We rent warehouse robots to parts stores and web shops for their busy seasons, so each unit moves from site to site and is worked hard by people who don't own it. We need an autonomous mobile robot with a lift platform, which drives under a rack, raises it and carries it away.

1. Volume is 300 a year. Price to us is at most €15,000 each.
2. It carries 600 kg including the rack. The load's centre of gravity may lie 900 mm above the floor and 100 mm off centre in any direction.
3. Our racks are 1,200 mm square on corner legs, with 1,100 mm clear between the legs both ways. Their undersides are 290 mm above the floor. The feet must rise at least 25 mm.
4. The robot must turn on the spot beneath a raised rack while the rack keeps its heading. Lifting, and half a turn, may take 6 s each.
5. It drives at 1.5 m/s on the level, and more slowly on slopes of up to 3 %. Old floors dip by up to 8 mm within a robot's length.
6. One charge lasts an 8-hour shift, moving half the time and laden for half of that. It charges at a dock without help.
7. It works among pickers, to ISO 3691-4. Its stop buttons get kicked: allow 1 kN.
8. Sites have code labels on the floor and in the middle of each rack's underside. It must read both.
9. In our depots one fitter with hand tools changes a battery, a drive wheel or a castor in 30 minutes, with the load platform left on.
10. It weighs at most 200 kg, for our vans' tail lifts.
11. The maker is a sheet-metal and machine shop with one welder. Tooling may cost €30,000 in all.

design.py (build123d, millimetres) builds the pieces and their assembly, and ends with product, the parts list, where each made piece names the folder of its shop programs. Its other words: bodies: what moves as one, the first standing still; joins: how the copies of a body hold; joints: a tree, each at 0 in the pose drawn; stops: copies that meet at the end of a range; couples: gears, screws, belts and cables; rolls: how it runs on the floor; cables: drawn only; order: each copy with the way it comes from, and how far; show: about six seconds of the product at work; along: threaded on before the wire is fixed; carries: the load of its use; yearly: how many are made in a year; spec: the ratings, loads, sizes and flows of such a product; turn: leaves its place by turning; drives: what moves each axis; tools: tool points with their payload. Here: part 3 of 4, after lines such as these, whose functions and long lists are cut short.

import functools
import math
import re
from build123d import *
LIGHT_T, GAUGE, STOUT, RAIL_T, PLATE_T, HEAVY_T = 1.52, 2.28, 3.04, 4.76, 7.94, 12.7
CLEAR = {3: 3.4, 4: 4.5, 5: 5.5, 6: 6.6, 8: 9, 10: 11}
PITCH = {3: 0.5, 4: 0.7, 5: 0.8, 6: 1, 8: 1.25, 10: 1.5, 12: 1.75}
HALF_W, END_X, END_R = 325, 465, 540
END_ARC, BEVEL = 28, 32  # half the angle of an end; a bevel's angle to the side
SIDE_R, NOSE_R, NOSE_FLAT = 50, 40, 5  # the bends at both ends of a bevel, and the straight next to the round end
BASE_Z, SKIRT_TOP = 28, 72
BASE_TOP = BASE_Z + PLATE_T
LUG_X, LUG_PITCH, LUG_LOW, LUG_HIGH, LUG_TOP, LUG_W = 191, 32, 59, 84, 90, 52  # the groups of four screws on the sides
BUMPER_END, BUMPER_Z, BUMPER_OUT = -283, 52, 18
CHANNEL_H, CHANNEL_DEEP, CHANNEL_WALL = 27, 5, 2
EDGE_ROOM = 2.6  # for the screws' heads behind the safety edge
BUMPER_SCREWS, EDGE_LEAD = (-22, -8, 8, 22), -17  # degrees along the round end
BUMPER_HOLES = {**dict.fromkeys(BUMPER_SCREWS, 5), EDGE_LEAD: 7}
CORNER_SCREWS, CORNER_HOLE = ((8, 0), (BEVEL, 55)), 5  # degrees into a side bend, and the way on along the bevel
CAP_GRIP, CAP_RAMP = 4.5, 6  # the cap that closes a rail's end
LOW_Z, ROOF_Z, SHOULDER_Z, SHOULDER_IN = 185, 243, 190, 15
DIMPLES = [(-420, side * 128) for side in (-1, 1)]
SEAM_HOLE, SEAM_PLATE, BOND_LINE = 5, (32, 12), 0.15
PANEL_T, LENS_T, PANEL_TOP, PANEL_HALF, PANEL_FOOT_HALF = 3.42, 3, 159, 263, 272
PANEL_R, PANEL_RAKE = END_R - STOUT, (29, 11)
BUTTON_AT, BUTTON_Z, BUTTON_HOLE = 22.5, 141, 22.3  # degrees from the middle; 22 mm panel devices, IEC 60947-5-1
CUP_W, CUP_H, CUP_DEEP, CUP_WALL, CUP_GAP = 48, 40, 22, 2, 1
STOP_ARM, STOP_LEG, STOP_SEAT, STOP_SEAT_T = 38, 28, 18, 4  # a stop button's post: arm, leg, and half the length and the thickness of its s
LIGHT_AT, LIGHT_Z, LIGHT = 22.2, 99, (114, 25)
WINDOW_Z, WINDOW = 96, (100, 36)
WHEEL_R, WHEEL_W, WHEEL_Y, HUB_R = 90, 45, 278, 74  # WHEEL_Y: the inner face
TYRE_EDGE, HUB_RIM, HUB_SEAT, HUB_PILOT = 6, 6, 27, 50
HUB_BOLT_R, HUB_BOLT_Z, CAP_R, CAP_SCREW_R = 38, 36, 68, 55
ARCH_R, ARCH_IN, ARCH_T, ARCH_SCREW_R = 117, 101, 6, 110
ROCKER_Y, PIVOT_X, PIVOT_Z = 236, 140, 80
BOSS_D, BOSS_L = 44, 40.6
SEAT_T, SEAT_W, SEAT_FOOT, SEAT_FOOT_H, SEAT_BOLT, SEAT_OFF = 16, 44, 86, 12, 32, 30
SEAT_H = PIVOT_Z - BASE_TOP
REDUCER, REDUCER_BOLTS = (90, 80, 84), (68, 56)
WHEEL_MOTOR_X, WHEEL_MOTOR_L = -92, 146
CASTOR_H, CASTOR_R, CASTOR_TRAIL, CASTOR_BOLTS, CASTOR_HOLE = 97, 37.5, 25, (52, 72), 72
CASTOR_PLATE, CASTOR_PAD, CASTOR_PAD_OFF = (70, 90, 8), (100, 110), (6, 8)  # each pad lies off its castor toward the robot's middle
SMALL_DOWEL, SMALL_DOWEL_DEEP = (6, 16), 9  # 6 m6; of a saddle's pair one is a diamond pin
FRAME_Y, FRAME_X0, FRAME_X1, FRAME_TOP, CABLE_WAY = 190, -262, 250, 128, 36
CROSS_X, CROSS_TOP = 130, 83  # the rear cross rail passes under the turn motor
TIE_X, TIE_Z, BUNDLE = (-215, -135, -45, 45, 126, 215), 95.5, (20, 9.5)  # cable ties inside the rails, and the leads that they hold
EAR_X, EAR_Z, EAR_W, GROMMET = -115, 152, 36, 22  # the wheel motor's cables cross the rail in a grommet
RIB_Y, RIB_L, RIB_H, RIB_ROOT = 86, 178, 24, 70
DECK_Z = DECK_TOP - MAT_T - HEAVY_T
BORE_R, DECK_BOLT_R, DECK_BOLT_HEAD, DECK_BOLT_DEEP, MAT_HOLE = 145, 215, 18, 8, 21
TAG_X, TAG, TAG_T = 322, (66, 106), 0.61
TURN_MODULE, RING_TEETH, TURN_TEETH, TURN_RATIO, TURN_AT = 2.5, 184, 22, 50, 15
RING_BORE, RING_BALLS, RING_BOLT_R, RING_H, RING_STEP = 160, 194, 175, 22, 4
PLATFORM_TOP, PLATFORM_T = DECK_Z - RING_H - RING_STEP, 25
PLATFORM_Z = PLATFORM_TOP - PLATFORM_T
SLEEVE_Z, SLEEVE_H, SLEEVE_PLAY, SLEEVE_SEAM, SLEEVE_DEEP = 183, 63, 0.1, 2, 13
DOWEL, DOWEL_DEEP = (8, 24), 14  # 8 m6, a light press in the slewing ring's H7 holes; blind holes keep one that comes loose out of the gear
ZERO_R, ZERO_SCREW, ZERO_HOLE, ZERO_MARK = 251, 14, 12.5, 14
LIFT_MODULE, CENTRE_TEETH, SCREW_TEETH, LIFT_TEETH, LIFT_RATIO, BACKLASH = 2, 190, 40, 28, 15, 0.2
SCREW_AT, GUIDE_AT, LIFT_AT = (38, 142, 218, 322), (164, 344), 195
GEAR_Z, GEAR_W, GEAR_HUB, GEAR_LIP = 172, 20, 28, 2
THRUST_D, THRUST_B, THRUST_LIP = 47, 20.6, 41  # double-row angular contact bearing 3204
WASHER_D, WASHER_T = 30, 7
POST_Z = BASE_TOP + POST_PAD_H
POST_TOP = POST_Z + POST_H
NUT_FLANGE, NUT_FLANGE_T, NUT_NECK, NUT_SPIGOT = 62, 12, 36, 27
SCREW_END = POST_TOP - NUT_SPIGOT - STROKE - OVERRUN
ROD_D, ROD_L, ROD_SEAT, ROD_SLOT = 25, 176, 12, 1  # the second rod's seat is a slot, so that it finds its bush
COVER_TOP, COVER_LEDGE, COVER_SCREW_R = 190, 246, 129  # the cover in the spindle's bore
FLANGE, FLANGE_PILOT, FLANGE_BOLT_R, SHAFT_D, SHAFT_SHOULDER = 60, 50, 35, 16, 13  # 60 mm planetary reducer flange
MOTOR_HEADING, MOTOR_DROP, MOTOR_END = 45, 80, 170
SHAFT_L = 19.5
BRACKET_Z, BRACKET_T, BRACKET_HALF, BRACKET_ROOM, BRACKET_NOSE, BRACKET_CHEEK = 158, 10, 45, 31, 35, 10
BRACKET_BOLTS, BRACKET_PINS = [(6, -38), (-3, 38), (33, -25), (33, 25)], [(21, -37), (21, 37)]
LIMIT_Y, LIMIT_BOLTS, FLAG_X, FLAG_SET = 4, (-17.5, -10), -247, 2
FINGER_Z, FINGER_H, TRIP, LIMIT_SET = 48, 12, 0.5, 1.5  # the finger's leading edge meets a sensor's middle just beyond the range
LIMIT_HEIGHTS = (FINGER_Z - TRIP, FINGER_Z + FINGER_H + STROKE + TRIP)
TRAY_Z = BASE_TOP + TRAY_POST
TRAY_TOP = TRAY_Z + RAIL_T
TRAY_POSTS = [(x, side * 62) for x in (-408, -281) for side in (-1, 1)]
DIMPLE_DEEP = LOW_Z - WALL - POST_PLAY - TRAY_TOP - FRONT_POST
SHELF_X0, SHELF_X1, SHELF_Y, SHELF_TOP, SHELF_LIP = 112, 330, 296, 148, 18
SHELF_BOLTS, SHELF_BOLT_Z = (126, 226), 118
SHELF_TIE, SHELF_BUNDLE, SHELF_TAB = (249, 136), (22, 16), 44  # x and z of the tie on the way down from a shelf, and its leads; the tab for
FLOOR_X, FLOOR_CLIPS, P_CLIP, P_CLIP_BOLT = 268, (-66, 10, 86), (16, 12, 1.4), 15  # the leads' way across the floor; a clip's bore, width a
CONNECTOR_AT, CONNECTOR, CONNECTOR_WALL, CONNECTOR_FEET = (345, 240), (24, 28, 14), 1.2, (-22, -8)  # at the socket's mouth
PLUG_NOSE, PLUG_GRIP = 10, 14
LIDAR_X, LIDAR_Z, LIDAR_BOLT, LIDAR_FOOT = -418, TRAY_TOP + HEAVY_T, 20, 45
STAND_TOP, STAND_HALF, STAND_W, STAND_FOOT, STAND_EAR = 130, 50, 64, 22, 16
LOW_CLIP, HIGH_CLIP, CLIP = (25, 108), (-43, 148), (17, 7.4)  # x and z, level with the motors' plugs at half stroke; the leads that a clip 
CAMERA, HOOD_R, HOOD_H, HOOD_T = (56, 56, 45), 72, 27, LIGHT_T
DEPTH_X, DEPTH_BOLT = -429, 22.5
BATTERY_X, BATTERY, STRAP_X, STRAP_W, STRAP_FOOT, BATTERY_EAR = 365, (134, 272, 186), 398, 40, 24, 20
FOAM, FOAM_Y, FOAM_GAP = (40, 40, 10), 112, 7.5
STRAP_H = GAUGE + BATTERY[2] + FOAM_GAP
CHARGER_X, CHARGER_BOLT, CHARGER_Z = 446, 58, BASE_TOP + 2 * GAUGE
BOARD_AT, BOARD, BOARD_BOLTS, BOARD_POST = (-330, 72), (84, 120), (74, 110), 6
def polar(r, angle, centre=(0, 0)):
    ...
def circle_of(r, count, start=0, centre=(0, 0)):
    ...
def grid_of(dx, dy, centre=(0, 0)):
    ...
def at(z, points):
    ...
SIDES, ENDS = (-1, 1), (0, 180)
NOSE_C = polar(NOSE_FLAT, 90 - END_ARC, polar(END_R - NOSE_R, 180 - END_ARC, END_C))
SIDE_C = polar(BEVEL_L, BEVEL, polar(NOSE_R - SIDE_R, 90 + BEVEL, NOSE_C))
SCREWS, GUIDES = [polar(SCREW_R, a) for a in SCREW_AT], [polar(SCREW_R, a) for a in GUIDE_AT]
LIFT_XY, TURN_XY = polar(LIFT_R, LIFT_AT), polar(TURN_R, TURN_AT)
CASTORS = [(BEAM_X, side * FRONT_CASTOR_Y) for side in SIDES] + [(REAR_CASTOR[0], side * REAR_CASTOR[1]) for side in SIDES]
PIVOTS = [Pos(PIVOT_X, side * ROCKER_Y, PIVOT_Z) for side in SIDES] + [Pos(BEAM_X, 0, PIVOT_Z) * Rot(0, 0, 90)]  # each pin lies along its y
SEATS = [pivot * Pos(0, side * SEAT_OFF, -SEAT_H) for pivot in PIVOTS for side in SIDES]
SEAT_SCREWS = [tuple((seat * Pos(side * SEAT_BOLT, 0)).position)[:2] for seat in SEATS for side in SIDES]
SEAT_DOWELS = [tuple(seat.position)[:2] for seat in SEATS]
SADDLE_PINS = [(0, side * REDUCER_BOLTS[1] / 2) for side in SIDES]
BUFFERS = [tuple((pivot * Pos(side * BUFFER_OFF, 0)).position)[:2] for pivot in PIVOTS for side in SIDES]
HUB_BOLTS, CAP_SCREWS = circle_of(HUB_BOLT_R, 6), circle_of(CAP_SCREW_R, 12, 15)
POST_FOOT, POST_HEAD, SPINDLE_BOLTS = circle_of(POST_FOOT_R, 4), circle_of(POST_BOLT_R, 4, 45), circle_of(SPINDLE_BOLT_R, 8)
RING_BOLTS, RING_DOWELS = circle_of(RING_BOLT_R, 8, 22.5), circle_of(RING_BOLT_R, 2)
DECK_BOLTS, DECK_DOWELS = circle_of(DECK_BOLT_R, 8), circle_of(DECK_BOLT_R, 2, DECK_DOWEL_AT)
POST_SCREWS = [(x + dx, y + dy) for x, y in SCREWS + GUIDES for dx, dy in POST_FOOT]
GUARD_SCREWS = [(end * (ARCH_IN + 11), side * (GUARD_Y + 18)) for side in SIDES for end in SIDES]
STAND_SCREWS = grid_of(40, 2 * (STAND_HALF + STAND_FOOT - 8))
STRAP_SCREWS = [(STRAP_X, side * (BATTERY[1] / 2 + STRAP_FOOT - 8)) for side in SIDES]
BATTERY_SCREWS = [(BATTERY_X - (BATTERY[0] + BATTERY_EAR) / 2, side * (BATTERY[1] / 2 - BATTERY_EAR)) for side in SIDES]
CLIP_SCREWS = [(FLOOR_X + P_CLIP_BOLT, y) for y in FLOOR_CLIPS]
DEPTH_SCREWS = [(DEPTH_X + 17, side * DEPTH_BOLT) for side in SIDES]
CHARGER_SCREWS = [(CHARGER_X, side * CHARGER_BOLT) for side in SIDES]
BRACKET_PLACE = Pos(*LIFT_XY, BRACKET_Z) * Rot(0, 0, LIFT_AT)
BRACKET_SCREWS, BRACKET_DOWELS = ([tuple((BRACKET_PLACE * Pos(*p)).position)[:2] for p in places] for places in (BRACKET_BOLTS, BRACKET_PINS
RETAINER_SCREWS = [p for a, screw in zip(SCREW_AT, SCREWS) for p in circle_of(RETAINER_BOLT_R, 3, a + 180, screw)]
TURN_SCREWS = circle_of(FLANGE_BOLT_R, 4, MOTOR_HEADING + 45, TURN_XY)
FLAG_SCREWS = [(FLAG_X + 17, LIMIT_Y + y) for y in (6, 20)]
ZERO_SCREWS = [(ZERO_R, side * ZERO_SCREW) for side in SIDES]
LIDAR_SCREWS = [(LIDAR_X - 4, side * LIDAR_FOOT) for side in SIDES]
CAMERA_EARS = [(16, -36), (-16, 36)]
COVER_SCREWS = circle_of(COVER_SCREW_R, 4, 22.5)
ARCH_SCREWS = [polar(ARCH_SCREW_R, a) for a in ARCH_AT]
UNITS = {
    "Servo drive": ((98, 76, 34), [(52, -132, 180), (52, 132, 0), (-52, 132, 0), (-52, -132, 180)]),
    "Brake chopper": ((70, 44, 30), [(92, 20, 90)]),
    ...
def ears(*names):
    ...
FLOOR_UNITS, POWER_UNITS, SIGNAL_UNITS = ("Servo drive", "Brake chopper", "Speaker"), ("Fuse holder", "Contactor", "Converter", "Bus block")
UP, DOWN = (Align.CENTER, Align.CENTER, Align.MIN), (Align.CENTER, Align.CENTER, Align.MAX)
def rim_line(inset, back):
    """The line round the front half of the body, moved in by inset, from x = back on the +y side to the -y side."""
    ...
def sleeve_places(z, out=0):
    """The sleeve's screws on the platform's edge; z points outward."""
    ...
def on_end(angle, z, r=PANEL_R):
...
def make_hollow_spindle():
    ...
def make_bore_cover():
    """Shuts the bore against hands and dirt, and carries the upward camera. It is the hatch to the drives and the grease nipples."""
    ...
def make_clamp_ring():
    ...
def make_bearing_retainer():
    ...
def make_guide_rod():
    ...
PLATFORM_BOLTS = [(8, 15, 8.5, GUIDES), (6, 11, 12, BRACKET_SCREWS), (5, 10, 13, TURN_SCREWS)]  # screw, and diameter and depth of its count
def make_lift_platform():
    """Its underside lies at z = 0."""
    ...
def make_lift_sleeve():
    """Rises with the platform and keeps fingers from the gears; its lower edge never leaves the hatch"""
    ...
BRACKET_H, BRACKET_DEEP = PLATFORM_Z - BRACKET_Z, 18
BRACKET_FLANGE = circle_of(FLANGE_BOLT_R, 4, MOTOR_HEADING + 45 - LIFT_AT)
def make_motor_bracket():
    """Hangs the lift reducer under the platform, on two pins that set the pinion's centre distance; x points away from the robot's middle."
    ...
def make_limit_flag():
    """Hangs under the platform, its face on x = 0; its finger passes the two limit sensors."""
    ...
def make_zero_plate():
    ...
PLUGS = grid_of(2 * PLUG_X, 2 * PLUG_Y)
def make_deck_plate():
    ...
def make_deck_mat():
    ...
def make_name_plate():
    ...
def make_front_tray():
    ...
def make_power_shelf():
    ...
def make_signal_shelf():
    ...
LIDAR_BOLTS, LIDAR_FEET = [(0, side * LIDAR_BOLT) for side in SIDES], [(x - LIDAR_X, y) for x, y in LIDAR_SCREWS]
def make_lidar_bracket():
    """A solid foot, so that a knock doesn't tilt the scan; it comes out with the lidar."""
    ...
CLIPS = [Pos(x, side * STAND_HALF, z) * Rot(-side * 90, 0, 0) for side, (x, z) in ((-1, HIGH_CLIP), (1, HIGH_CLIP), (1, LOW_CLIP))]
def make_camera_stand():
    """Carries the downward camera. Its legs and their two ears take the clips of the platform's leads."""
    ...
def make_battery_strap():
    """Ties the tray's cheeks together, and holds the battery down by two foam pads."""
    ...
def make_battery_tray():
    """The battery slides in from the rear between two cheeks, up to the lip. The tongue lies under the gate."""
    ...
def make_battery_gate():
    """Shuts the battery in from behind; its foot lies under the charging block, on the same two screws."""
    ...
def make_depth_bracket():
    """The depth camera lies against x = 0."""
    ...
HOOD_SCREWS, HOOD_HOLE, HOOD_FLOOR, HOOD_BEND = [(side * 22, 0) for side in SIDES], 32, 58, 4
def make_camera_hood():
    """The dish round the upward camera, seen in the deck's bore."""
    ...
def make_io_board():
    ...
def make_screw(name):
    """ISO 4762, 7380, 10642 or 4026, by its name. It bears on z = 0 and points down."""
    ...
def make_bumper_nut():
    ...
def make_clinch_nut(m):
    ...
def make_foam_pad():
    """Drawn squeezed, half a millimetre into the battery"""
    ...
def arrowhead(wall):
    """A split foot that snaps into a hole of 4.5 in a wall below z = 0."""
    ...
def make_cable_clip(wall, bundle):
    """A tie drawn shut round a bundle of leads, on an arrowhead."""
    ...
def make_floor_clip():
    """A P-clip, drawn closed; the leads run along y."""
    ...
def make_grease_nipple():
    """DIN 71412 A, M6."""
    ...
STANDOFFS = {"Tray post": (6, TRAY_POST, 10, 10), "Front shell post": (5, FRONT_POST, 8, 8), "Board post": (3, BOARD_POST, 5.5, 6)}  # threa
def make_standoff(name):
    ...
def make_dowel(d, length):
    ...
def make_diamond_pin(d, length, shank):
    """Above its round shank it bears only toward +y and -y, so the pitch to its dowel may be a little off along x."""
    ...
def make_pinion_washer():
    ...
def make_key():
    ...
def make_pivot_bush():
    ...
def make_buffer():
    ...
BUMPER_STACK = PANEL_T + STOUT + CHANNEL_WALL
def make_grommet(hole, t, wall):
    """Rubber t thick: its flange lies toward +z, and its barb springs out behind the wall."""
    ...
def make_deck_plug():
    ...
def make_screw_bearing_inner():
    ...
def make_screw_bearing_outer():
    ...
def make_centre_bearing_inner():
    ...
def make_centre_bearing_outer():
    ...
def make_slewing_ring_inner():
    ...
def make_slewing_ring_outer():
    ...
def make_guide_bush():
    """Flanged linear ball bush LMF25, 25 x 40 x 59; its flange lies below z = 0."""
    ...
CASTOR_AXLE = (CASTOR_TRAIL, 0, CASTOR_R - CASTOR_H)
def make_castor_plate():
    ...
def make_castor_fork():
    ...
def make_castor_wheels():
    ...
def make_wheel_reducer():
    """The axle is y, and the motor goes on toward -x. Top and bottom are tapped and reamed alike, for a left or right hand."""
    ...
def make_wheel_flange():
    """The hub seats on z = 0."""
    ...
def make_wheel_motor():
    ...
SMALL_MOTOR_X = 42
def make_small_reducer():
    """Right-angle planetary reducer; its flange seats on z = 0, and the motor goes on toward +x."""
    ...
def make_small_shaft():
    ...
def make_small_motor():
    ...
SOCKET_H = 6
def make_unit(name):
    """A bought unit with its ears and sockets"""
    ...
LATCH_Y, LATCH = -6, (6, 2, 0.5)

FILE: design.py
def make_panel_socket():
    """Snaps into a shelf. Its mouth lies at y = 0, with a key and a window for the plug's latch"""
    (width, length, height), foot = CONNECTOR, arrowhead(GAUGE)
    with BuildPart() as housing:
        Box(width, length, height, align=(Align.CENTER, Align.MAX, Align.MIN))
        with BuildSketch(Plane.XZ) as mouth:
            with Locations((0, height / 2)):
                Rectangle(width - 2 * CONNECTOR_WALL, height - 2 * CONNECTOR_WALL)
            chamfer(mouth.vertices().group_by(Axis.Y)[0], 2)
        extrude(amount=PLUG_NOSE, mode=Mode.SUBTRACT)
        with Locations((0, LATCH_Y, height)):
            Box(LATCH[0] + 1, LATCH[1] + 0.1, 2 * CONNECTOR_WALL, align=DOWN, mode=Mode.SUBTRACT)
        with Locations([(0, y) for y in CONNECTOR_FEET]):
            add(foot)
    return housing.part


def make_panel_plug():
    """Ends the leads of the rear panel on one side"""
    width, _, height = CONNECTOR
    wall = CONNECTOR_WALL + 0.1
    with BuildPart() as housing:
        Box(width, PLUG_GRIP, height - 0.5, align=(Align.CENTER, Align.MIN, Align.MIN))
        with BuildSketch(Plane.XZ) as nose:
            with Locations((0, height / 2)):
                Rectangle(width - 2 * wall, height - 2 * wall)
            chamfer(nose.vertices().group_by(Axis.Y)[0], 2)
        extrude(amount=PLUG_NOSE)
        with Locations((0, LATCH_Y, height - wall)):
            Box(*LATCH, align=UP)
        chamfer(housing.edges().filter_by(Axis.X).sort_by_distance((0, LATCH_Y - LATCH[1] / 2, height))[0], LATCH[2] - 0.05)
    return housing.part


CHARGER_NOSE, POLE_Y, POLE_STUD, POLE_LUG = 14, 22, 12, (-15, 0, 14)
BATTERY_SOCKETS = {  # place and way: on the +y side, and at the back above the charging block
    **{name: ((x, BATTERY[1] / 2, z), (0, 1, 0)) for name, x, z in (("plus", -48, 164), ("minus", -24, 164), ("wake", -24, 110), ("data", -48, 110))},
    **{name: ((BATTERY[0] / 2, side * POLE_Y, 130), (1, 0, 0)) for name, side in (("charge plus", 1), ("charge minus", -1))},
}


def make_battery():
    """Its sockets are sunk flush, so that it slides out of its tray."""
    with BuildPart() as pack:
        Box(*BATTERY, align=UP)
        fillet(pack.edges().filter_by(Axis.Z), 6)
        chamfer(pack.edges().filter_by(Plane.XY), 3)
        with BuildSketch(*[Plane(point, (0, 0, 1), way) for point, way in BATTERY_SOCKETS.values()]):
            Rectangle(20, 20)
            Rectangle(16, 16, mode=Mode.SUBTRACT)
        extrude(amount=-SOCKET_H, mode=Mode.SUBTRACT)
    return pack.part


def make_charging_block():
    """Stands on the battery gate and reaches into the rear window; the live lugs lie in pockets"""
    with BuildPart() as block:
        Box(14, 2 * CHARGER_BOLT + 16, 5, align=UP)
        Box(14, WINDOW[0] - 6, WINDOW_Z - CHARGER_Z, align=UP)
        with BuildSketch(Plane.YZ.offset(-7)):
            with Locations((0, WINDOW_Z - CHARGER_Z)):
                RectangleRounded(WINDOW[0] - 6, WINDOW[1] - 2, 11)
        extrude(amount=CHARGER_NOSE + 7)
        with GridLocations(0, 2 * CHARGER_BOLT, 1, 2):
            Hole(CLEAR[5] / 2)
        with Locations([(CHARGER_NOSE, side * POLE_Y, WINDOW_Z - CHARGER_Z) for side in SIDES]):
            Box(POLE_STUD, 6, 6, align=(Align.MAX, Align.CENTER, Align.CENTER), mode=Mode.SUBTRACT)
            with Locations((POLE_LUG[0], 0, POLE_LUG[2] - 20)):
                Box(7, 13, WINDOW[1], align=UP, mode=Mode.SUBTRACT)
    return block.part


def make_charging_contact():
    """A pad, its square shank through the block, and the cable's lug behind it."""
    with BuildPart() as contact:
        Box(3, 30, 20, align=(Align.MIN, Align.CENTER, Align.CENTER))
        Box(POLE_STUD, 6, 6, align=(Align.MAX, Align.CENTER, Align.CENTER))
        with Locations(POLE_LUG):
            Box(6, 12, 20, align=DOWN)
    return contact.part


LIDAR_BODY, LIDAR_H, LIDAR_SOCKETS = 35, 84, [(x, -30 - SOCKET_H, 16) for x in (18, 2)]  # network, and safety outputs


def make_lidar():
    head = turned(broken([(0, LIDAR_BODY), (27, LIDAR_BODY), (22, LIDAR_BODY + 8), (24.5, LIDAR_H - 9), (24.5, LIDAR_H, 2), (0, LIDAR_H)]))
    with BuildPart() as lidar:
        with BuildSketch():
            RectangleRounded(60, 60, 5)
        extrude(amount=LIDAR_BODY)
        add(head)
        with Locations(at(LIDAR_BODY, grid_of(48, 48))):  # the lid's four screws
            Cylinder(3.2, 2, align=DOWN, mode=Mode.SUBTRACT)
            Cylinder(2.5, 2, align=DOWN)
        with Locations(LIDAR_SOCKETS):
            Box(12, 2 * SOCKET_H, 12, align=(Align.CENTER, Align.MIN, Align.CENTER))
        with GridLocations(0, 2 * LIDAR_BOLT, 1, 2):
            Cylinder(2, 9, align=UP, mode=Mode.SUBTRACT)
    return lidar.part


def make_lidar_cap():
    return turned(broken([(0, 0), (19, 0), (19, 1.5, 0.8), (0, 1.5)]))


CAMERA_SOCKET, DEPTH_SOCKET = (-CAMERA[0] / 2 - SOCKET_H, 0, 16), (SOCKET_H, -38, 0)


def make_code_camera():
    """Its lens and ring light look along +z."""
    with BuildPart() as camera:
        with BuildSketch():
            RectangleRounded(*CAMERA[:2], 4)
        extrude(amount=CAMERA[2])
        with BuildSketch():
            with Locations([(x, y * 0.9) for x, y in CAMERA_EARS]):
                RectangleRounded(12, 20, 3)
            with Locations(CAMERA_EARS):
                Circle(CLEAR[4] / 2, mode=Mode.SUBTRACT)
        extrude(amount=3)
        Cylinder(HOOD_HOLE / 2 - 0.5, CAMERA[2] + 18, align=UP)
        with Locations((0, 0, CAMERA[2] + 18)):
            Cylinder(11, 3, align=DOWN, mode=Mode.SUBTRACT)
        with Locations(at(CAMERA[2], HOOD_SCREWS)):
            Cylinder(2, 9, align=DOWN, mode=Mode.SUBTRACT)
        with Locations(CAMERA_SOCKET):
            Box(2 * SOCKET_H, 12, 12, align=(Align.MIN, Align.CENTER, Align.CENTER))
    return camera.part


def make_depth_camera():
    """Its back lies at x = 0"""
    with BuildPart() as camera:
        with BuildSketch(Plane.YZ):
            SlotOverall(90, 25)
        extrude(amount=-25)
        with Locations([Location((0, side * DEPTH_BOLT, 0), (0, 90, 0)) for side in SIDES]):
            Cylinder(1.5, 10, mode=Mode.SUBTRACT)
        with Locations(DEPTH_SOCKET):
            Box(2 * SOCKET_H, 8, 8, align=(Align.MAX, Align.CENTER, Align.CENTER))
    return camera.part


def make_limit_sensor():
    """Its back lies at x = 0 and its face over y = 0"""
    with BuildPart() as sensor:
        with Locations((0, -8.5, 0)):
            Box(8, 27, 10, align=(Align.MIN, Align.CENTER, Align.CENTER))
        with BuildSketch(Plane.YZ):  # slots set the height at which it trips
            with Locations([(y, 0) for y in LIMIT_BOLTS]):
                SlotCenterToCenter(2 * LIMIT_SET, 3.2, rotation=90)
        extrude(amount=8, mode=Mode.SUBTRACT)
    return sensor.part


ZERO_L = 60


def make_zero_sensor():
    """M8 x 1 barrel with its face at z = 0"""
    with BuildPart() as sensor:
        Cylinder(4, ZERO_L, align=DOWN)
        with BuildSketch(Plane.XY.offset(PLATFORM_TOP + STOUT - DECK_Z + 1.5)):  # lock nut
            RegularPolygon(6.5, 6, major_radius=False)
        extrude(amount=4)
    return sensor.part


STOP_HEAD, STOP_RISE, BUTTON_NECK, BUTTON_DEEP = 36, 39, 13, 47
BUTTON_BACK, SWITCH_LEADS = (0, 0, -BUTTON_DEEP), [(side * 8, 0, -BUTTON_DEEP) for side in SIDES]


def make_stop_collar():
    return turned(broken([(0, -BUTTON_NECK), (11, -BUTTON_NECK), (11, 0), (14.75, 0), (14.75, 20, 1.2), (9.05, 20), (9.05, 8), (0, 8)]))


def make_stop_head():
    with BuildPart() as head:
        with Locations((0, 0, STOP_RISE)):
            Cylinder(STOP_HEAD / 2, 14, align=DOWN)
            fillet(head.edges().group_by(Axis.Z)[-1], 5)
            Cylinder(9, STOP_RISE - 13, align=DOWN)
    return head.part


def make_button_nut():
    with BuildPart() as nut:
        Cylinder(14.5, 6, align=DOWN)
        with PolarLocations(14.5, 12):
            Hole(1.4)
        Hole(11)
    return nut.part


def make_contact_block():
    with BuildPart() as block:
        with Locations((0, 0, -BUTTON_NECK)):
            Box(29.5, 29.5, 6, align=DOWN)
            Box(30, 20, BUTTON_DEEP - BUTTON_NECK, align=DOWN)
    return block.part


def make_power_switch():
    """The dark knob at the front panel's far end: off and run. Beyond off it releases the brakes only while it is held, and springs back."""
    collar = turned(broken([(0, -BUTTON_NECK), (11, -BUTTON_NECK), (11, 0), (14.5, 0), (14.5, 2.5, 1), (0, 2.5)]))
    with BuildPart() as switch:
        add(collar)
        with BuildSketch():
            SlotOverall(18, 6, rotation=90)
        extrude(amount=9)
    return switch.part


def make_reset_button():
    return turned(broken([(0, -BUTTON_NECK), (11, -BUTTON_NECK), (11, 0), (14.5, 0), (14.5, 6, 1.5), (10, 6), (10, 8, 0.5), (0, 8)]))


LAMP_T, LAMP_SAG = 5, 0.9  # LAMP_SAG: how far its back falls away at the lead
LAMP_LEADS = [(side * 30, 0, -PANEL_T - LAMP_T - LAMP_SAG) for side in SIDES]


def make_led_bar():
    """Lies behind a lens"""
    return curved(RectangleRounded(LIGHT[0] + 2, LIGHT[1] + 6, 2), PANEL_R - PANEL_T, LAMP_T)


def make_safety_edge():
    """A ribbed rubber switch strip in the bumper rail; its ends run out along the bevels."""
    half, back, out = CHANNEL_H / 2 - CHANNEL_WALL - 0.1, CHANNEL_WALL, BUMPER_OUT
    path = Pos(0, 0, BUMPER_Z) * rim_line(0, BUMPER_END)
    nose = [polar(NOSE_R + out + 0.5, 90 + BEVEL + 6, NOSE_C), polar(SIDE_R + CHANNEL_DEEP + 1, 90 + BEVEL / 2, SIDE_C), (BUMPER_END + 1, HALF_W + CHANNEL_DEEP + 0.5)]
    with BuildPart() as edge:
        with BuildSketch(BUMPER_PLANE) as section:
            side = [(back + EDGE_ROOM, 4.5), (back, 4.5), (back, half), (out - 5, half), (out - 5, half - 4), (out, half - 4)]
            Polygon(*[(x, -y) for x, y in side], *side[::-1], align=None)
            fillet(section.vertices().group_by(Axis.X)[-1], 4)
            fillet([v for v in section.vertices() if abs(v.X - out + 5) < 0.01 and abs(v.Y) > half - 1], 3)
        sweep(path=path)
        with BuildSketch():
            side = [(-END_X - 50, nose[0][1] - 60), *nose]
            Polygon(*side[::-1], *[(x, -y) for x, y in side], align=None)
        extrude(amount=100, dir=(0, 0, 1), mode=Mode.INTERSECT)
        split(bisect_by=Plane.YZ.offset(BUMPER_END - CAP_GRIP - 0.1), keep=Keep.BOTTOM)
    return edge.part


def make_bumper_cap():
    """Plugs the rail's end at z = 0; its ramp sheds a rack's leg."""
    with BuildPart() as cap:
        with BuildSketch(Plane.XZ):
            Polygon((0, 0), (CHANNEL_DEEP, 0), (1, CAP_RAMP), (0, CAP_RAMP), align=None)
        extrude(amount=CHANNEL_H / 2, both=True)
        with Locations((CHANNEL_WALL, 0)):
            Box(CHANNEL_DEEP - CHANNEL_WALL, CHANNEL_H - 2 * CHANNEL_WALL - 0.1, CAP_GRIP, align=(Align.MIN, Align.CENTER, Align.MAX))
    return cap.part


# ---- Where the copies stand

FLIP = Rot(180, 0, 0)
END_PLACES = [Rot(0, 0, a) for a in ENDS]
AXLES = [Plane((0, side * WHEEL_Y, WHEEL_R), (-side, 0, 0), (0, side, 0)).location for side in SIDES]  # z outward, y up
ARCHES = [axle * Pos(0, 0, HALF_W - ARCH_T - WHEEL_Y) for axle in AXLES]
CASTOR_PLACES = [Pos(x, y, CASTOR_H) for x, y in CASTORS]
CASTOR_PADS = [Pos(x, y, CASTOR_H + PLATE_T / 2) * Rot(180 * (y > 0), 180 * (x > 0), 0) * Pos(0, 0, -PLATE_T / 2) for x, y in CASTORS]
SADDLES = [Pos(0, side * ROCKER_Y, WHEEL_R + REDUCER[2] / 2) for side in SIDES]
WHEEL_MOTORS = [Pos(WHEEL_MOTOR_X, side * ROCKER_Y, WHEEL_R) for side in SIDES]
NUTS = [Pos(x, y, POST_TOP) * Rot(0, 0, 180 if x > 0 else 0) for x, y in SCREWS]  # their nipples face the bore
JACKS = [nut * Pos(0, 0, GEAR_Z - POST_TOP) * meshed(a, CENTRE_TEETH, SCREW_TEETH) for nut, a in zip(NUTS, SCREW_AT)]
REDUCERS = [Pos(*LIFT_XY, BRACKET_Z) * Rot(0, 0, MOTOR_HEADING), Pos(*TURN_XY, PLATFORM_Z) * Rot(0, 0, MOTOR_HEADING + 180)]
SMALL_MOTORS = [reducer * Pos(SMALL_MOTOR_X, 0, -MOTOR_DROP) * Rot(0, 0, 180) for reducer in REDUCERS]
SHAFTS = [Pos(*LIFT_XY, BRACKET_Z) * meshed(LIFT_AT, CENTRE_TEETH, LIFT_TEETH), Pos(*TURN_XY, PLATFORM_Z) * meshed(TURN_AT, RING_TEETH, TURN_TEETH)]
CAMERAS = [Pos(0, 0, COVER_TOP - GAUGE - CAMERA[2]) * Rot(0, 0, 180), Pos(0, 0, STAND_TOP - GAUGE) * FLIP]
LIMITS = [Pos(FRAME_X0 + RAIL_T, LIMIT_Y, z) for z in LIMIT_HEIGHTS]
RAIL_TIES = [Pos(x, side * (FRAME_Y - RAIL_T), TIE_Z) * Rot(side * 90, 0, 0) for side in SIDES for x in TIE_X]
SHELF_TIES = [Pos(SHELF_TIE[0], side * (FRAME_Y - RAIL_T - GAUGE), SHELF_TIE[1]) * Rot(side * 90, 0, 90) for side in SIDES]
CONNECTORS = [Pos(CONNECTOR_AT[0], side * CONNECTOR_AT[1], SHELF_TOP) * Rot(0, 0, 90 - side * 90) for side in SIDES]
SADDLE_DOWELS = [[saddle * Pos(*p, PLATE_T) * FLIP * Rot(0, 0, 90) for saddle in SADDLES] for p in SADDLE_PINS]
BRACKET_DOWEL, BRACKET_PIN = (BRACKET_PLACE * Pos(*p, BRACKET_H - SMALL_DOWEL_DEEP) for p in BRACKET_PINS)
STOPS = [end * on_end(BUTTON_AT, BUTTON_Z, PANEL_R - PANEL_T - CUP_DEEP).location for end in END_PLACES]
SWITCHES = [end * on_end(-BUTTON_AT, BUTTON_Z).location for end in END_PLACES]
LENSES = [end * on_end(side * LIGHT_AT, LIGHT_Z).location for end in END_PLACES for side in SIDES]

UNIT_Z = {"Computer": TRAY_TOP, **dict.fromkeys(FLOOR_UNITS, BASE_TOP), **dict.fromkeys(POWER_UNITS + SIGNAL_UNITS, SHELF_TOP)}
BOARD_PLACE = Pos(*BOARD_AT, TRAY_TOP + BOARD_POST)
BATTERY_PLACE, LIDAR_PLACE, DEPTH_PLACE = Pos(BATTERY_X, 0, BASE_TOP + GAUGE), Pos(LIDAR_X, 0, LIDAR_Z), Pos(DEPTH_X, 0, WINDOW_Z)
POLES = [Pos(CHARGER_X + CHARGER_NOSE, side * POLE_Y, WINDOW_Z) for side in SIDES]
EDGE_LEADS = [end * on_end(EDGE_LEAD, BUMPER_Z, END_R + CHANNEL_WALL + EDGE_ROOM).location for end in END_PLACES]


def on(z, points):
    """Places on a face that looks up."""
    return [Pos(x, y, z) for x, y in points]


def under(z, points):
    """Places on a face that looks down."""
    return [Pos(x, y, z) * FLIP for x, y in points]


def within(frames, places):
    return [frame * place for frame in frames for place in places]


def unit_places(name):
    return [Pos(x, y, UNIT_Z[name]) * Rot(0, 0, angle) for x, y, angle in UNITS[name][1]]


def side_screws(z, out, tilt):
    return within(END_PLACES, [Pos(-LUG_X + k * LUG_PITCH / 2, side * (HALF_W + out), z) * Rot(side * (tilt - 90), 0, 0) for side in SIDES for k in SIDES])


BUMPER_PLACES = within(END_PLACES, [on_end(a, BUMPER_Z, END_R).location for a in BUMPER_SCREWS])
CORNER_PLACES = within(END_PLACES, [plane.location for plane in on_corners(0)])
CORNER_NUTS = [place * Pos(0, 0, -STOUT - (0 if along else 0.13)) * FLIP for place, (_, along) in zip(CORNER_PLACES, 4 * CORNER_SCREWS)]  # in a bend a nut bears on its edges
BUMPER_CAPS = within(END_PLACES, [Plane((BUMPER_END, side * HALF_W, BUMPER_Z), (0, side, 0), (1, 0, 0)).location for side in SIDES])
# Arch, shell, dimple and seam screws go in dry, locked by a nylon patch: liquid lock would crack the ABS under their heads.
FASTENERS = {  # standard and places; the others go in with medium threadlocker, which is not drawn
    "Seat screw": ("ISO4762 M8x20", on(BASE_TOP + SEAT_FOOT_H, SEAT_SCREWS)),
    "Pin screw": ("ISO4026 M6x10", within(SEATS, [Pos(0, 0, SEAT_H + PIN_GROOVE[0] / 2 + 10)])),
    "Reducer screw": ("ISO4762 M8x20", within(SADDLES, on(PLATE_T, grid_of(*REDUCER_BOLTS)))),
    "Castor screw": ("ISO7380 M8x16", within(CASTOR_PLACES, under(-CASTOR_PLATE[2], grid_of(*CASTOR_BOLTS)))),
    "Wheel screw": ("ISO4762 M8x20", within(AXLES, on(HUB_BOLT_Z, HUB_BOLTS))),
    "Cap screw": ("ISO10642 M4x12", within(AXLES, on(WHEEL_W - 0.02, CAP_SCREWS))),
    "Guard screw": ("ISO4762 M5x10", on(BASE_TOP + GAUGE, GUARD_SCREWS)),
    "Arch screw": ("ISO10642 M4x12", within(ARCHES, on(ARCH_T - 0.02, ARCH_SCREWS))),
    "Post screw": ("ISO7380 M5x25", under(BASE_Z, POST_SCREWS)),
    "Nut screw": ("ISO4762 M5x20", within(on(POST_TOP, SCREWS), on(NUT_FLANGE_T, POST_HEAD))),
    "Bush screw": ("ISO4762 M5x12", within(on(POST_TOP, GUIDES), on(2.9, POST_HEAD))),
    "End screw": ("ISO10642 M8x20", under(SCREW_END - WASHER_T + 0.04, SCREWS) + on(PLATFORM_Z + THRUST_B + WASHER_T - 0.04, SCREWS)),
    "Rod screw": ("ISO4762 M8x20", on(PLATFORM_TOP - PLATFORM_BOLTS[0][2], GUIDES)),
    "Retainer screw": ("ISO10642 M4x12", under(PLATFORM_Z - STOUT + 0.02, RETAINER_SCREWS)),
    "Spindle screw": ("ISO4762 M5x40", under(GEAR_Z - STOUT, SPINDLE_BOLTS)),
    "Bracket screw": ("ISO4762 M6x25", on(PLATFORM_TOP - PLATFORM_BOLTS[1][2], BRACKET_SCREWS)),
    "Lift motor screw": ("ISO10642 M5x20", within([BRACKET_PLACE], on(BRACKET_T - 0.05, BRACKET_FLANGE))),
    "Turn motor screw": ("ISO4762 M5x20", on(PLATFORM_TOP - PLATFORM_BOLTS[2][2], TURN_SCREWS)),
    "Pinion screw": ("ISO7380 M6x12", within(SHAFTS, [Pos(0, 0, SHAFT_SHOULDER + GEAR_W + 1.6)])),
    "Flag screw": ("ISO4762 M5x12", under(PLATFORM_Z - GAUGE, FLAG_SCREWS)),
    "Zero screw": ("ISO4762 M5x12", on(PLATFORM_TOP + STOUT, ZERO_SCREWS)),
    "Ring screw": ("ISO4762 M8x30", on(PLATFORM_TOP + RING_H - 9, RING_BOLTS)),
    "Sleeve screw": ("ISO7380 M4x10", sleeve_places(PLATFORM_Z + PLATFORM_T / 2, SLEEVE_PLAY + LIGHT_T)),
    "Deck screw": ("ISO4762 M10x20", on(DECK_Z + HEAVY_T - DECK_BOLT_DEEP, DECK_BOLTS)),
    "Limit screw": ("ISO4762 M3x12", within(LIMITS, [Pos(8, y, 0) * Rot(0, 90, 0) for y in LIMIT_BOLTS])),
    "Shelf screw": ("ISO4762 M5x8", [Pos(x, side * (FRAME_Y - RAIL_T - GAUGE), SHELF_BOLT_Z) * Rot(side * 90, 0, 0) for side in SIDES for x in SHELF_BOLTS]),
    "Floor unit screw": ("ISO4762 M4x8", on(BASE_TOP + 3, ears(*FLOOR_UNITS))),
    "Shelf unit screw": ("ISO4762 M4x8", on(SHELF_TOP + 3, ears(*POWER_UNITS, *SIGNAL_UNITS))),
    "Computer screw": ("ISO4762 M4x8", on(TRAY_TOP + 3, ears("Computer"))),
    "Stand screw": ("ISO4762 M5x10", on(BASE_TOP + GAUGE, STAND_SCREWS + DEPTH_SCREWS)),
    "Camera screw": ("ISO4762 M4x8", within(CAMERAS[1:], on(3, CAMERA_EARS))),
    "Hood screw": ("ISO7380 M4x10", on(COVER_TOP + HOOD_T, HOOD_SCREWS)),
    "Cover screw": ("ISO7380 M4x10", on(COVER_TOP, COVER_SCREWS)),
    "Depth screw": ("ISO7380 M3x6", [Pos(DEPTH_X + GAUGE, side * DEPTH_BOLT, WINDOW_Z) * Rot(0, 90, 0) for side in SIDES]),
    "Strap screw": ("ISO7380 M4x10", on(BASE_TOP + STRAP_H + STOUT, STRAP_SCREWS)),
    "Battery tray screw": ("ISO4762 M6x10", on(BASE_TOP + GAUGE, BATTERY_SCREWS)),
    "Clip screw": ("ISO7380 M5x10", on(BASE_TOP + 2 * P_CLIP[2], CLIP_SCREWS)),
    "Charger screw": ("ISO4762 M5x16", on(CHARGER_Z + 5, CHARGER_SCREWS)),
    "Tray screw": ("ISO7380 M6x12", on(TRAY_TOP, TRAY_POSTS)),
    "Lidar screw": ("ISO10642 M4x20", within([LIDAR_PLACE], under(0.02 - HEAVY_T, LIDAR_BOLTS))),
    "Lidar foot screw": ("ISO4762 M4x18", on(LIDAR_Z, LIDAR_SCREWS)),
    "Board screw": ("ISO4762 M3x6", within([BOARD_PLACE], on(1.6, grid_of(*BOARD_BOLTS)))),
    "Bumper screw": ("ISO7380 M4x16", within(BUMPER_PLACES, [Pos(0, 0, CHANNEL_WALL)])),
    "Corner screw": ("ISO7380 M4x12", within(CORNER_PLACES, [Pos(0, 0, CHANNEL_WALL)])),
    "Skirt screw": ("ISO7380 M5x10", side_screws(LUG_LOW, 0, 0)),
    "Shell screw": ("ISO7380 M5x10", side_screws(LUG_HIGH, 0.1 - lean(LUG_HIGH), 0)),
    "Dimple screw": ("ISO7380 M5x12", on(LOW_Z - DIMPLE_DEEP, DIMPLES)),
    "Seam screw": ("ISO7380 M3x8", within(END_PLACES, [SEAM_PLACE * Pos(0, 0, LIGHT_T)])),
}


def put(piece, places):
    return [place * piece for place in places]


def screws(name):
    return put(make_screw(FASTENERS[name][0]), FASTENERS[name][1])


def units(name):
    return put(make_unit(name), unit_places(name))


if __name__ == "__main__":
    lug_places = [Pos(end * LUG_X, side * (HALF_W - STOUT - PLATE_T), BASE_TOP) * Rot(0, 0, 90 + side * 90) * Rot(90, 0, 0) for end in SIDES for side in SIDES]
    assembly = Compound(children=[
        Pos(0, 0, BASE_TOP) * make_base_plate(),  # Base plate-1
        *put(make_post_pad(), on(BASE_TOP, SCREWS + GUIDES)),  # Post pad
        STOPS[0] * Pos(0, 0, -CUP_WALL) * make_front_stop_post(),  # Front stop post-1
        STOPS[1] * Pos(0, 0, -CUP_WALL) * make_rear_stop_post(),  # Rear stop post-1
        *put(make_frame_rail(), [Pos(0, y, BASE_TOP) * Rot(90, 0, 0) for y in (RAIL_T - FRAME_Y, FRAME_Y)]),  # Frame rail
        Plane.YZ.location * Pos(0, BASE_TOP, FRAME_X0) * make_cross_rail(),  # Cross rail-1
        Plane.YZ.location * Pos(0, BASE_TOP, CROSS_X) * make_rear_cross_rail(),  # Rear cross rail-1
        *put(make_cable_clip(RAIL_T, BUNDLE), RAIL_TIES),  # Rail tie
        *put(make_grommet(GROMMET, 3, RAIL_T), [Pos(EAR_X, side * (FRAME_Y - RAIL_T / 2), EAR_Z) * Rot(-side * 90, 0, 0) for side in SIDES]),  # Grommet
        *put(make_nose_rib(), [Pos(FRAME_X0, side * RIB_Y + RAIL_T / 2, BASE_TOP) * Rot(90, 0, 0) for side in SIDES]),  # Nose rib
        *put(make_side_lug(), lug_places),  # Side lug
        *put(make_dowel(*SMALL_DOWEL), on(BASE_Z, SEAT_DOWELS)),  # Seat dowel
        *put(make_pivot_seat(), SEATS),  # Pivot seat
        *put(make_pivot_pin(), within(PIVOTS, [Rot(90, 0, 0)])),  # Pivot pin
        *put(make_buffer(), on(BASE_TOP, BUFFERS)),  # Buffer
        *put(make_rocker_arm(), within(PIVOTS[:2], [Rot(90, 0, 0)])),  # Rocker arm
        PIVOTS[2] * Rot(90, 0, 0) * make_castor_beam(),  # Castor beam-1
        *put(make_pivot_boss(), within(PIVOTS, [Rot(90, 0, 0)])),  # Pivot boss
        *put(make_pivot_bush(), within(PIVOTS, [Rot(-side * 90, 0, 0) * Pos(0, 0, BOSS_L / 2) for side in SIDES])),  # Pivot bush
        *put(make_reducer_saddle(), SADDLES),  # Reducer saddle
        *put(make_dowel(*SMALL_DOWEL), SADDLE_DOWELS[0]),  # Saddle dowel
        *put(make_diamond_pin(*SMALL_DOWEL, SMALL_DOWEL_DEEP), SADDLE_DOWELS[1]),  # Saddle pin
        *put(make_castor_pad(), CASTOR_PADS),  # Castor pad
        *put(make_castor_plate(), CASTOR_PLACES),  # Castor plate
        *put(make_castor_fork(), CASTOR_PLACES),  # Castor fork
        *put(make_castor_wheels(), within(CASTOR_PLACES, [Pos(CASTOR_AXLE) * Rot(90, 0, 0)])),  # Castor wheels
        *put(make_wheel_reducer(), [Pos(0, side * ROCKER_Y, WHEEL_R) * Rot(90 - side * 90, 0, 0) for side in SIDES]),  # Wheel reducer
        *put(make_wheel_motor(), WHEEL_MOTORS),  # Wheel motor
        *put(make_wheel_flange(), within(AXLES, [Pos(0, 0, HUB_SEAT)])),  # Wheel flange
        *put(make_wheel_hub(), AXLES),  # Wheel hub
        *put(make_tyre(), AXLES),  # Tyre
        *put(make_wheel_cap(), within(AXLES, [Pos(0, 0, CAP_Z)])),  # Wheel cap
        *put(make_dust_guard(), ARCHES),  # Dust guard
        *put(make_wheel_arch(), ARCHES),  # Wheel arch
        *put(make_lift_post(), on(POST_Z, SCREWS + GUIDES)),  # Lift post
        *put(make_lift_nut(), NUTS),  # Lift nut
        *put(make_grease_nipple(), within(NUTS, [NIPPLE_PLACE])),  # Grease nipple
        *put(make_guide_bush(), under(POST_TOP, GUIDES)),  # Guide bush
        *put(make_lift_screw(), JACKS),  # Lift screw
        *put(make_key(), JACKS),  # Gear key
        *put(make_screw_gear(), JACKS),  # Screw gear
        *put(make_end_washer(), under(SCREW_END, SCREWS) + on(PLATFORM_Z + THRUST_B, SCREWS)),  # End washer
        *put(make_screw_bearing_inner(), on(PLATFORM_Z, SCREWS)),  # Screw bearing inner
        *put(make_screw_bearing_outer(), on(PLATFORM_Z, SCREWS)),  # Screw bearing outer
        *put(make_bearing_retainer(), [Pos(*p, PLATFORM_Z) * Rot(0, 0, a + 180) * FLIP for p, a in zip(SCREWS, SCREW_AT)]),  # Bearing retainer
        Pos(0, 0, PLATFORM_Z) * make_lift_platform(),  # Lift platform-1
        make_lift_sleeve(),  # Lift sleeve-1
        *put(make_guide_rod(), on(PLATFORM_Z + ROD_SEAT, GUIDES)),  # Guide rod
        Pos(0, 0, GEAR_Z) * make_hollow_spindle(),  # Hollow spindle-1
        Pos(0, 0, GEAR_Z) * make_centre_bearing_inner(),  # Centre bearing inner-1
        Pos(0, 0, GEAR_Z) * make_centre_bearing_outer(),  # Centre bearing outer-1
        Pos(0, 0, GEAR_Z) * make_centre_gear(),  # Centre gear-1
        Pos(0, 0, GEAR_Z - STOUT) * make_clamp_ring(),  # Clamp ring-1
        BRACKET_PLACE * make_motor_bracket(),  # Motor bracket-1
        BRACKET_DOWEL * make_dowel(*SMALL_DOWEL),  # Bracket dowel-1
        BRACKET_PIN * make_dowel(*SMALL_DOWEL),  # Bracket pin-1
        REDUCERS[0] * make_small_reducer(),  # Lift reducer-1
        SMALL_MOTORS[0] * make_small_motor(),  # Lift motor-1
        SHAFTS[0] * make_small_shaft(),  # Lift shaft-1
        SHAFTS[0] * Pos(0, 0, SHAFT_SHOULDER) * make_lift_pinion(),  # Lift pinion-1
        REDUCERS[1] * make_small_reducer(),  # Turn reducer-1
        SMALL_MOTORS[1] * make_small_motor(),  # Turn motor-1
        SHAFTS[1] * make_small_shaft(),  # Turn shaft-1
        SHAFTS[1] * Pos(0, 0, SHAFT_SHOULDER) * make_turn_pinion(),  # Turn pinion-1
        *put(make_pinion_washer(), within(SHAFTS, [Pos(0, 0, SHAFT_SHOULDER + GEAR_W)])),  # Pinion washer
        Pos(FLAG_X, LIMIT_Y, PLATFORM_Z) * make_limit_flag(),  # Limit flag-1
        *put(make_limit_sensor(), LIMITS),  # Limit sensor
        Pos(ZERO_R, 0, PLATFORM_TOP) * make_zero_plate(),  # Zero plate-1
        Pos(ZERO_R, 0, DECK_Z - 1.5) * make_zero_sensor(),  # Zero sensor-1
        Pos(*RING_DOWELS[0], PLATFORM_TOP + DOWEL_DEEP) * FLIP * make_dowel(*DOWEL),  # Ring dowel-1
        Pos(*RING_DOWELS[1], PLATFORM_TOP + DOWEL_DEEP) * FLIP * make_dowel(*DOWEL),  # Ring pin-1
        Pos(0, 0, PLATFORM_TOP) * make_slewing_ring_inner(),  # Slewing ring inner-1
        Pos(0, 0, PLATFORM_TOP + RING_STEP) * make_slewing_ring_outer(),  # Slewing ring outer-1
        Pos(*DECK_DOWELS[0], DECK_Z - DOWEL_DEEP) * make_dowel(*DOWEL),  # Deck dowel-1
        Pos(*DECK_DOWELS[1], DECK_Z - DOWEL_DEEP) * make_dowel(*DOWEL),  # Deck pin-1
        Pos(0, 0, DECK_Z) * make_deck_plate(),  # Deck plate-1
        Pos(0, 0, DECK_Z + HEAVY_T) * make_deck_mat(),  # Deck mat-1
        Pos(TAG_X, 0, DECK_Z + HEAVY_T) * make_name_plate(),  # Name plate-1
        *put(make_deck_plug(), on(DECK_Z + HEAVY_T, PLUGS)),  # Deck plug
        *put(make_standoff("Tray post"), on(BASE_TOP, TRAY_POSTS)),  # Tray post
        Pos(0, 0, TRAY_Z) * make_front_tray(),  # Front tray-1
        *put(make_standoff("Board post"), on(TRAY_TOP, grid_of(*BOARD_BOLTS, BOARD_AT))),  # Board post
        BOARD_PLACE * make_io_board(),  # IO board-1
        Pos(LIDAR_X, 0, TRAY_TOP) * make_lidar_bracket(),  # Lidar bracket-1
        LIDAR_PLACE * make_lidar(),  # Lidar-1
        Pos(LIDAR_X, 0, LIDAR_Z + LIDAR_H) * make_lidar_cap(),  # Lidar cap-1
        Pos(DEPTH_X, 0, BASE_TOP) * make_depth_bracket(),  # Depth bracket-1
        DEPTH_PLACE * make_depth_camera(),  # Depth camera-1
        Pos(0, 0, BASE_TOP) * make_camera_stand(),  # Camera stand-1
        *put(make_code_camera(), CAMERAS),  # Code camera
        *put(make_cable_clip(GAUGE, CLIP), CLIPS),  # Cable clip
        *put(make_clinch_nut(4), within(ARCHES, under(-GAUGE, ARCH_SCREWS))),  # Arch nut
        *put(make_clinch_nut(4), within(CAMERAS[1:], under(-GAUGE, CAMERA_EARS))),  # Stand nut
        *put(make_clinch_nut(4), under(SHELF_TOP - GAUGE, ears(*POWER_UNITS, *SIGNAL_UNITS))),  # Shelf nut
        Pos(0, 0, COVER_TOP - GAUGE) * make_bore_cover(),  # Bore cover-1
        Pos(0, 0, COVER_TOP) * make_camera_hood(),  # Camera hood-1
        Pos(0, 0, SHELF_TOP) * make_power_shelf(),  # Power shelf-1
        Pos(0, 0, SHELF_TOP) * make_signal_shelf(),  # Signal shelf-1
        *put(make_cable_clip(GAUGE, SHELF_BUNDLE), SHELF_TIES),  # Shelf tie
        *put(make_floor_clip(), on(BASE_TOP, [(FLOOR_X, y) for y in FLOOR_CLIPS])),  # Floor clip
        *put(make_panel_socket(), CONNECTORS),  # Panel socket
        *put(make_panel_plug(), CONNECTORS),  # Panel plug
        Pos(BATTERY_X, 0, BASE_TOP) * make_battery_tray(),  # Battery tray-1
        BATTERY_PLACE * make_battery(),  # Battery-1
        *put(make_clinch_nut(4), under(BASE_TOP + STRAP_H - GAUGE, STRAP_SCREWS)),  # Strap nut
        Pos(STRAP_X, 0, BASE_TOP + STRAP_H) * make_battery_strap(),  # Battery strap-1
        *put(make_foam_pad(), on(BASE_TOP + STRAP_H, [(STRAP_X, side * FOAM_Y) for side in SIDES])),  # Foam pad
        Pos(CHARGER_X, 0, BASE_TOP + GAUGE) * make_battery_gate(),  # Battery gate-1
        Pos(CHARGER_X, 0, CHARGER_Z) * make_charging_block(),  # Charging block-1
        *put(make_charging_contact(), POLES),  # Charging contact
        *units("Servo drive"),  # Servo drive
        *units("Brake chopper"),  # Brake chopper
        *units("Computer"),  # Computer
        *units("Fuse holder"),  # Fuse holder
        *units("Contactor"),  # Contactor
        *units("Bus block"),  # Bus block
        *units("Converter"),  # Converter
        *units("Safety relay"),  # Safety relay
        *units("Wifi client"),  # Wifi client
        *units("Speaker"),  # Speaker
        *put(make_skirt(), END_PLACES),  # Skirt
        *put(make_end_panel(), END_PLACES),  # End panel
        *put(make_bumper_rail(), END_PLACES),  # Bumper rail
        *put(make_safety_edge(), END_PLACES),  # Safety edge
        *put(make_grommet(BUMPER_HOLES[EDGE_LEAD], 1.5, BUMPER_STACK), within(EDGE_LEADS, [Pos(0, 0, -EDGE_ROOM - BUMPER_STACK / 2) * FLIP])),  # Edge grommet
        *put(make_bumper_nut(), within(BUMPER_PLACES, [Pos(0, 0, -STOUT - PANEL_T - 0.02) * FLIP])),  # Bumper nut
        *put(make_bumper_nut(), CORNER_NUTS),  # Corner nut
        *put(make_bumper_cap(), BUMPER_CAPS),  # Bumper cap
        *put(make_light_lens(), LENSES),  # Light lens
        *put(make_led_bar(), within(LENSES, [Pos(0, 0, -PANEL_T)])),  # LED bar
        on_end(0, WINDOW_Z).location * make_camera_window(),  # Camera window-1
        *put(make_stop_cup(), STOPS),  # Stop cup
        *put(make_stop_collar(), STOPS),  # Stop collar
        *put(make_stop_head(), STOPS),  # Stop head
        *put(make_button_nut(), within(STOPS, [Pos(0, 0, -CUP_WALL - STOP_SEAT_T)])),  # Stop nut
        *put(make_contact_block(), STOPS),  # Stop contacts
        SWITCHES[0] * make_power_switch(),  # Power switch-1
        SWITCHES[0] * Pos(0, 0, -PANEL_T - 0.2) * make_button_nut(),  # Power switch nut-1
        SWITCHES[0] * make_contact_block(),  # Power switch contacts-1
        SWITCHES[1] * make_reset_button(),  # Reset button-1
        SWITCHES[1] * Pos(0, 0, -PANEL_T - 0.2) * make_button_nut(),  # Reset button nut-1
        SWITCHES[1] * make_contact_block(),  # Reset button contacts-1
        *put(make_standoff("Front shell post"), on(TRAY_TOP, DIMPLES)),  # Front shell post
        END_PLACES[0] * make_front_shell(),  # Front shell-1
        END_PLACES[1] * make_rear_shell(),  # Rear shell-1
        *put(make_seam_plate(), within(END_PLACES, [SEAM_PLACE * Pos(0, 0, -SHOULDER_WALL - BOND_LINE - STOUT)])),  # Seam plate
        *put(make_seam_strip(), END_PLACES),  # Seam strip
        *screws("Seat screw"),  # Seat screw
        *screws("Pin screw"),  # Pin screw
        *screws("Reducer screw"),  # Reducer screw
        *screws("Castor screw"),  # Castor screw
        *screws("Wheel screw"),  # Wheel screw
        *screws("Cap screw"),  # Cap screw
        *screws("Guard screw"),  # Guard screw
        *screws("Arch screw"),  # Arch screw
        *screws("Post screw"),  # Post screw
        *screws("Nut screw"),  # Nut screw
        *screws("Bush screw"),  # Bush screw
        *screws("End screw"),  # End screw
        *screws("Rod screw"),  # Rod screw
        *screws("Retainer screw"),  # Retainer screw
        *screws("Spindle screw"),  # Spindle screw
        *screws("Bracket screw"),  # Bracket screw
        *screws("Lift motor screw"),  # Lift motor screw
        *screws("Turn motor screw"),  # Turn motor screw
        *screws("Pinion screw"),  # Pinion screw
        *screws("Flag screw"),  # Flag screw
        *screws("Zero screw"),  # Zero screw
        *screws("Ring screw"),  # Ring screw
        *screws("Sleeve screw"),  # Sleeve screw
        *screws("Deck screw"),  # Deck screw
        *screws("Limit screw"),  # Limit screw
        *screws("Shelf screw"),  # Shelf screw
        *screws("Floor unit screw"),  # Floor unit screw
        *screws("Shelf unit screw"),  # Shelf unit screw
        *screws("Computer screw"),  # Computer screw
        *screws("Stand screw"),  # Stand screw
        *screws("Camera screw"),  # Camera screw
        *screws("Hood screw"),  # Hood screw
        *screws("Cover screw"),  # Cover screw
        *screws("Depth screw"),  # Depth screw
        *screws("Strap screw"),  # Strap screw
        *screws("Battery tray screw"),  # Battery tray screw
        *screws("Clip screw"),  # Clip screw
        *screws("Charger screw"),  # Charger screw
        *screws("Tray screw"),  # Tray screw
        *screws("Lidar screw"),  # Lidar screw
        *screws("Lidar foot screw"),  # Lidar foot screw
        *screws("Board screw"),  # Board screw

        *screws("Bumper screw"),  # Bumper screw
        *screws("Corner screw"),  # Corner screw
        *screws("Skirt screw"),  # Skirt screw
        *screws("Shell screw"),  # Shell screw
        *screws("Dimple screw"),  # Dimple screw
        *screws("Seam screw"),  # Seam screw
    ])


# ---- The product


def c(name, *numbers):
    """Copies of a piece by their numbers."""
    return [f"{name}-{k}" for k in numbers or (1,)]


def span(name, count, batch=0):
    """Count copies of a piece in a row: the first lot, or a later one."""
    return c(name, *range(batch * count + 1, (batch + 1) * count + 1))


def every(name):
    return span(name, len(FASTENERS[name][1]))


def tapped(m, points, way, depth, male=False, pitch=None):
    return [{"male": male, "d": m, "pitch": pitch or PITCH[m], "from": list(p), "to": [a + b * depth for a, b in zip(p, way)]} for p in points]


def made(material, finish, *names):
    return {name: {"folder": name.lower().replace(" ", "_"), "material": material, "finish": finish} for name in names}


def bought(sold_as, **parts):
    """parts: material, finish, grams and, if it has any, threads."""
    return {name.replace("_", " "): {"bought": sold_as, **dict(zip(("material", "finish", "grams", "threads"), data))} for name, data in parts.items()}


S235, S355, C45, ALLOY, AL, AL_SHEET = "mild steel S235", "structural steel S355", "steel C45", "alloy steel 42CrMo4", "aluminium 6061-T6", "aluminium 5052-H32"
CHASSIS_BLUE, BLACK_PAINT, BLACK_STEEL, ZINC = "#5f7f90 paint", "#1b1e22 paint", "blackened steel", "zinc steel"
PX, NX, PY, NY, PZ, NZ, O = (1, 0, 0), (-1, 0, 0), (0, 1, 0), (0, -1, 0), (0, 0, 1), (0, 0, -1), [(0, 0, 0)]
FLANGE_THREADS, SHAFT_THREAD = tapped(5, at(0, circle_of(FLANGE_BOLT_R, 4, 45)), NZ, 12), tapped(6, [(0, 0, SHAFT_SHOULDER + SHAFT_L)], NZ, 15)
BUTTON_THREAD, NUT_THREAD = tapped(22, O, NZ, BUTTON_NECK, True, 1.5), tapped(22, O, NZ, 6, pitch=1.5)
BLACK_SCREWS = ("Wheel screw", "Cap screw", "Arch screw", "Deck screw", "Ring screw", "Sleeve screw", "Cover screw", "Seam screw")

pieces = {
    **made(S355, CHASSIS_BLUE, "Base plate", "Frame rail", "Cross rail", "Rear cross rail", "Nose rib", "Post pad", "Front stop post", "Rear stop post"),
    **made(S235, CHASSIS_BLUE, "Side lug", "Skirt"),
    **made(S355, BLACK_PAINT, "Rocker arm", "Castor beam", "Reducer saddle", "Castor pad"),
    **made(S235, BLACK_PAINT, "Pivot boss", "Dust guard", "Lidar bracket", "Camera stand"),
    **made(S235, ZINC, "Pivot seat", "Bearing retainer", "Clamp ring", "Limit flag", "Zero plate", "Front tray", "Power shelf", "Signal shelf", "Depth bracket", "Battery tray", "Battery strap", "Battery gate", "Seam plate"),
    **made(C45, BLACK_STEEL, "Pivot pin", "End washer", "Screw gear", "Lift pinion", "Turn pinion"),
    **made(ALLOY, BLACK_STEEL, "Centre gear"),
    **made(ALLOY, "bright steel", "Lift screw"),
    **made("phosphor bronze", "bronze", "Lift nut"),
    **made("hardened shaft steel", "ground steel", "Guide rod"),
    **made(AL, "aluminium", "Lift post", "Motor bracket"),
    **made(AL, BLACK_PAINT, "Lift platform", "Hollow spindle", "Deck plate", "Wheel hub", "Wheel cap"),
    **made(AL_SHEET, BLACK_PAINT, "Camera hood", "Lift sleeve", "Bore cover"),
    **made(AL_SHEET, "#f0eff3 paint", "Seam strip"),
    **made(AL_SHEET, "#d5d6da paint", "Name plate"),
    **made("aluminium 6063-T6", "#a79f8e paint", "Bumper rail"),
    **made("rubber NBR", "#3a3937 rubber", "Deck mat"),
    **made("TPU", "#c4660f rubber", "Tyre"),
    **made("ABS", "#f0eff3 plastic", "Front shell", "Rear shell"),
    **made(AL_SHEET, "#2b333b paint", "End panel"),
    **made("ABS", "#181a1e plastic", "Wheel arch"),
    **made("ABS", "black plastic", "Stop cup"),
    **made("acrylic", "#ececec plastic", "Light lens"),
    **made("acrylic", "#55565a plastic", "Camera window"),
    **made("FR4", "green", "IO board"),
    **{name: {"bought": standard, "finish": BLACK_STEEL if name in BLACK_SCREWS else ZINC} for name, (standard, _) in FASTENERS.items()},
    **{name: {"bought": "ISO10511 M4"} for name in ("Bumper nut", "Corner nut")},
    **{name: {"bought": "CLINCH M4"} for name in ("Arch nut", "Stand nut", "Shelf nut", "Strap nut")},
    **{name: {"bought": "ISO2338 8x24"} for name in ("Ring dowel", "Ring pin", "Deck dowel", "Deck pin")},
    **{name: {"bought": "ISO2338 6x16"} for name in ("Seat dowel", "Saddle dowel", "Bracket dowel", "Bracket pin")},
    **bought("diamond locating pin 6 m6 x 16, hardened", Saddle_pin=("steel", "ground steel", 3)),
    **bought("grease nipple M6, DIN 71412 A, straight", Grease_nipple=("steel", ZINC, 3.1, tapped(6, O, NZ, 5.5, True))),
    **{name: {"bought": f"hexagon standoff, male and female, M{m} x {length}", "material": "steel", "finish": ZINC, "grams": round(flats**2 * length * 0.0068),
              "threads": tapped(m, O, NZ, stud, True) + tapped(m, [(0, 0, length)], NZ, min(2 * m, length - 1))} for name, (m, length, flats, stud) in STANDOFFS.items()},
    **bought("large washer M6, DIN 9021", Pinion_washer=("steel", ZINC, 3)),
    **bought("parallel key A 6 x 6 x 20, DIN 6885", Gear_key=("steel", "bright steel", 5)),
    **bought("flanged composite bush 25 x 28 x 16.5", Pivot_bush=("steel", "bronze", 19)),
    **bought("rubber buffer 20 x 20, stud M6 x 8", Buffer=("rubber", "black rubber", 14, tapped(6, O, NZ, 8, True))),
    **bought("open cable grommet for a 22 mm hole in 5 mm plate, bore 16", Grommet=("rubber", "black rubber", 3)),
    **bought("cable sleeve grommet for a 7 mm hole in an 8.5 mm wall, bore 4", Edge_grommet=("rubber", "black rubber", 0.4)),
    **bought("push-mount cable tie 4.8 wide, for a 4.5 mm hole", Cable_clip=("pa6", "black plastic", 1)),
    **bought("push-mount cable tie 4.8 wide, for a 4.5 mm hole in 5 mm plate", Rail_tie=("pa6", "black plastic", 1)),
    **bought("push-mount cable tie 4.8 wide, long, for a 4.5 mm hole", Shelf_tie=("pa6", "black plastic", 1)),
    **bought("nylon P-clip for a bundle of 16, M5", Floor_clip=("pa6", "black plastic", 2)),
    **bought("keyed 8-pole socket housing with crimp contacts, 24 V 5 A, on push-mount feet", Panel_socket=("pa6", "grey plastic", 9)),
    **bought("keyed 8-pole latching plug housing with crimp contacts, 24 V 5 A", Panel_plug=("pa6", "grey plastic", 8)),
    **bought("end cap for the safety edge's 27 x 5 rail", Bumper_cap=("abs", "#a79f8e plastic", 0.8)),
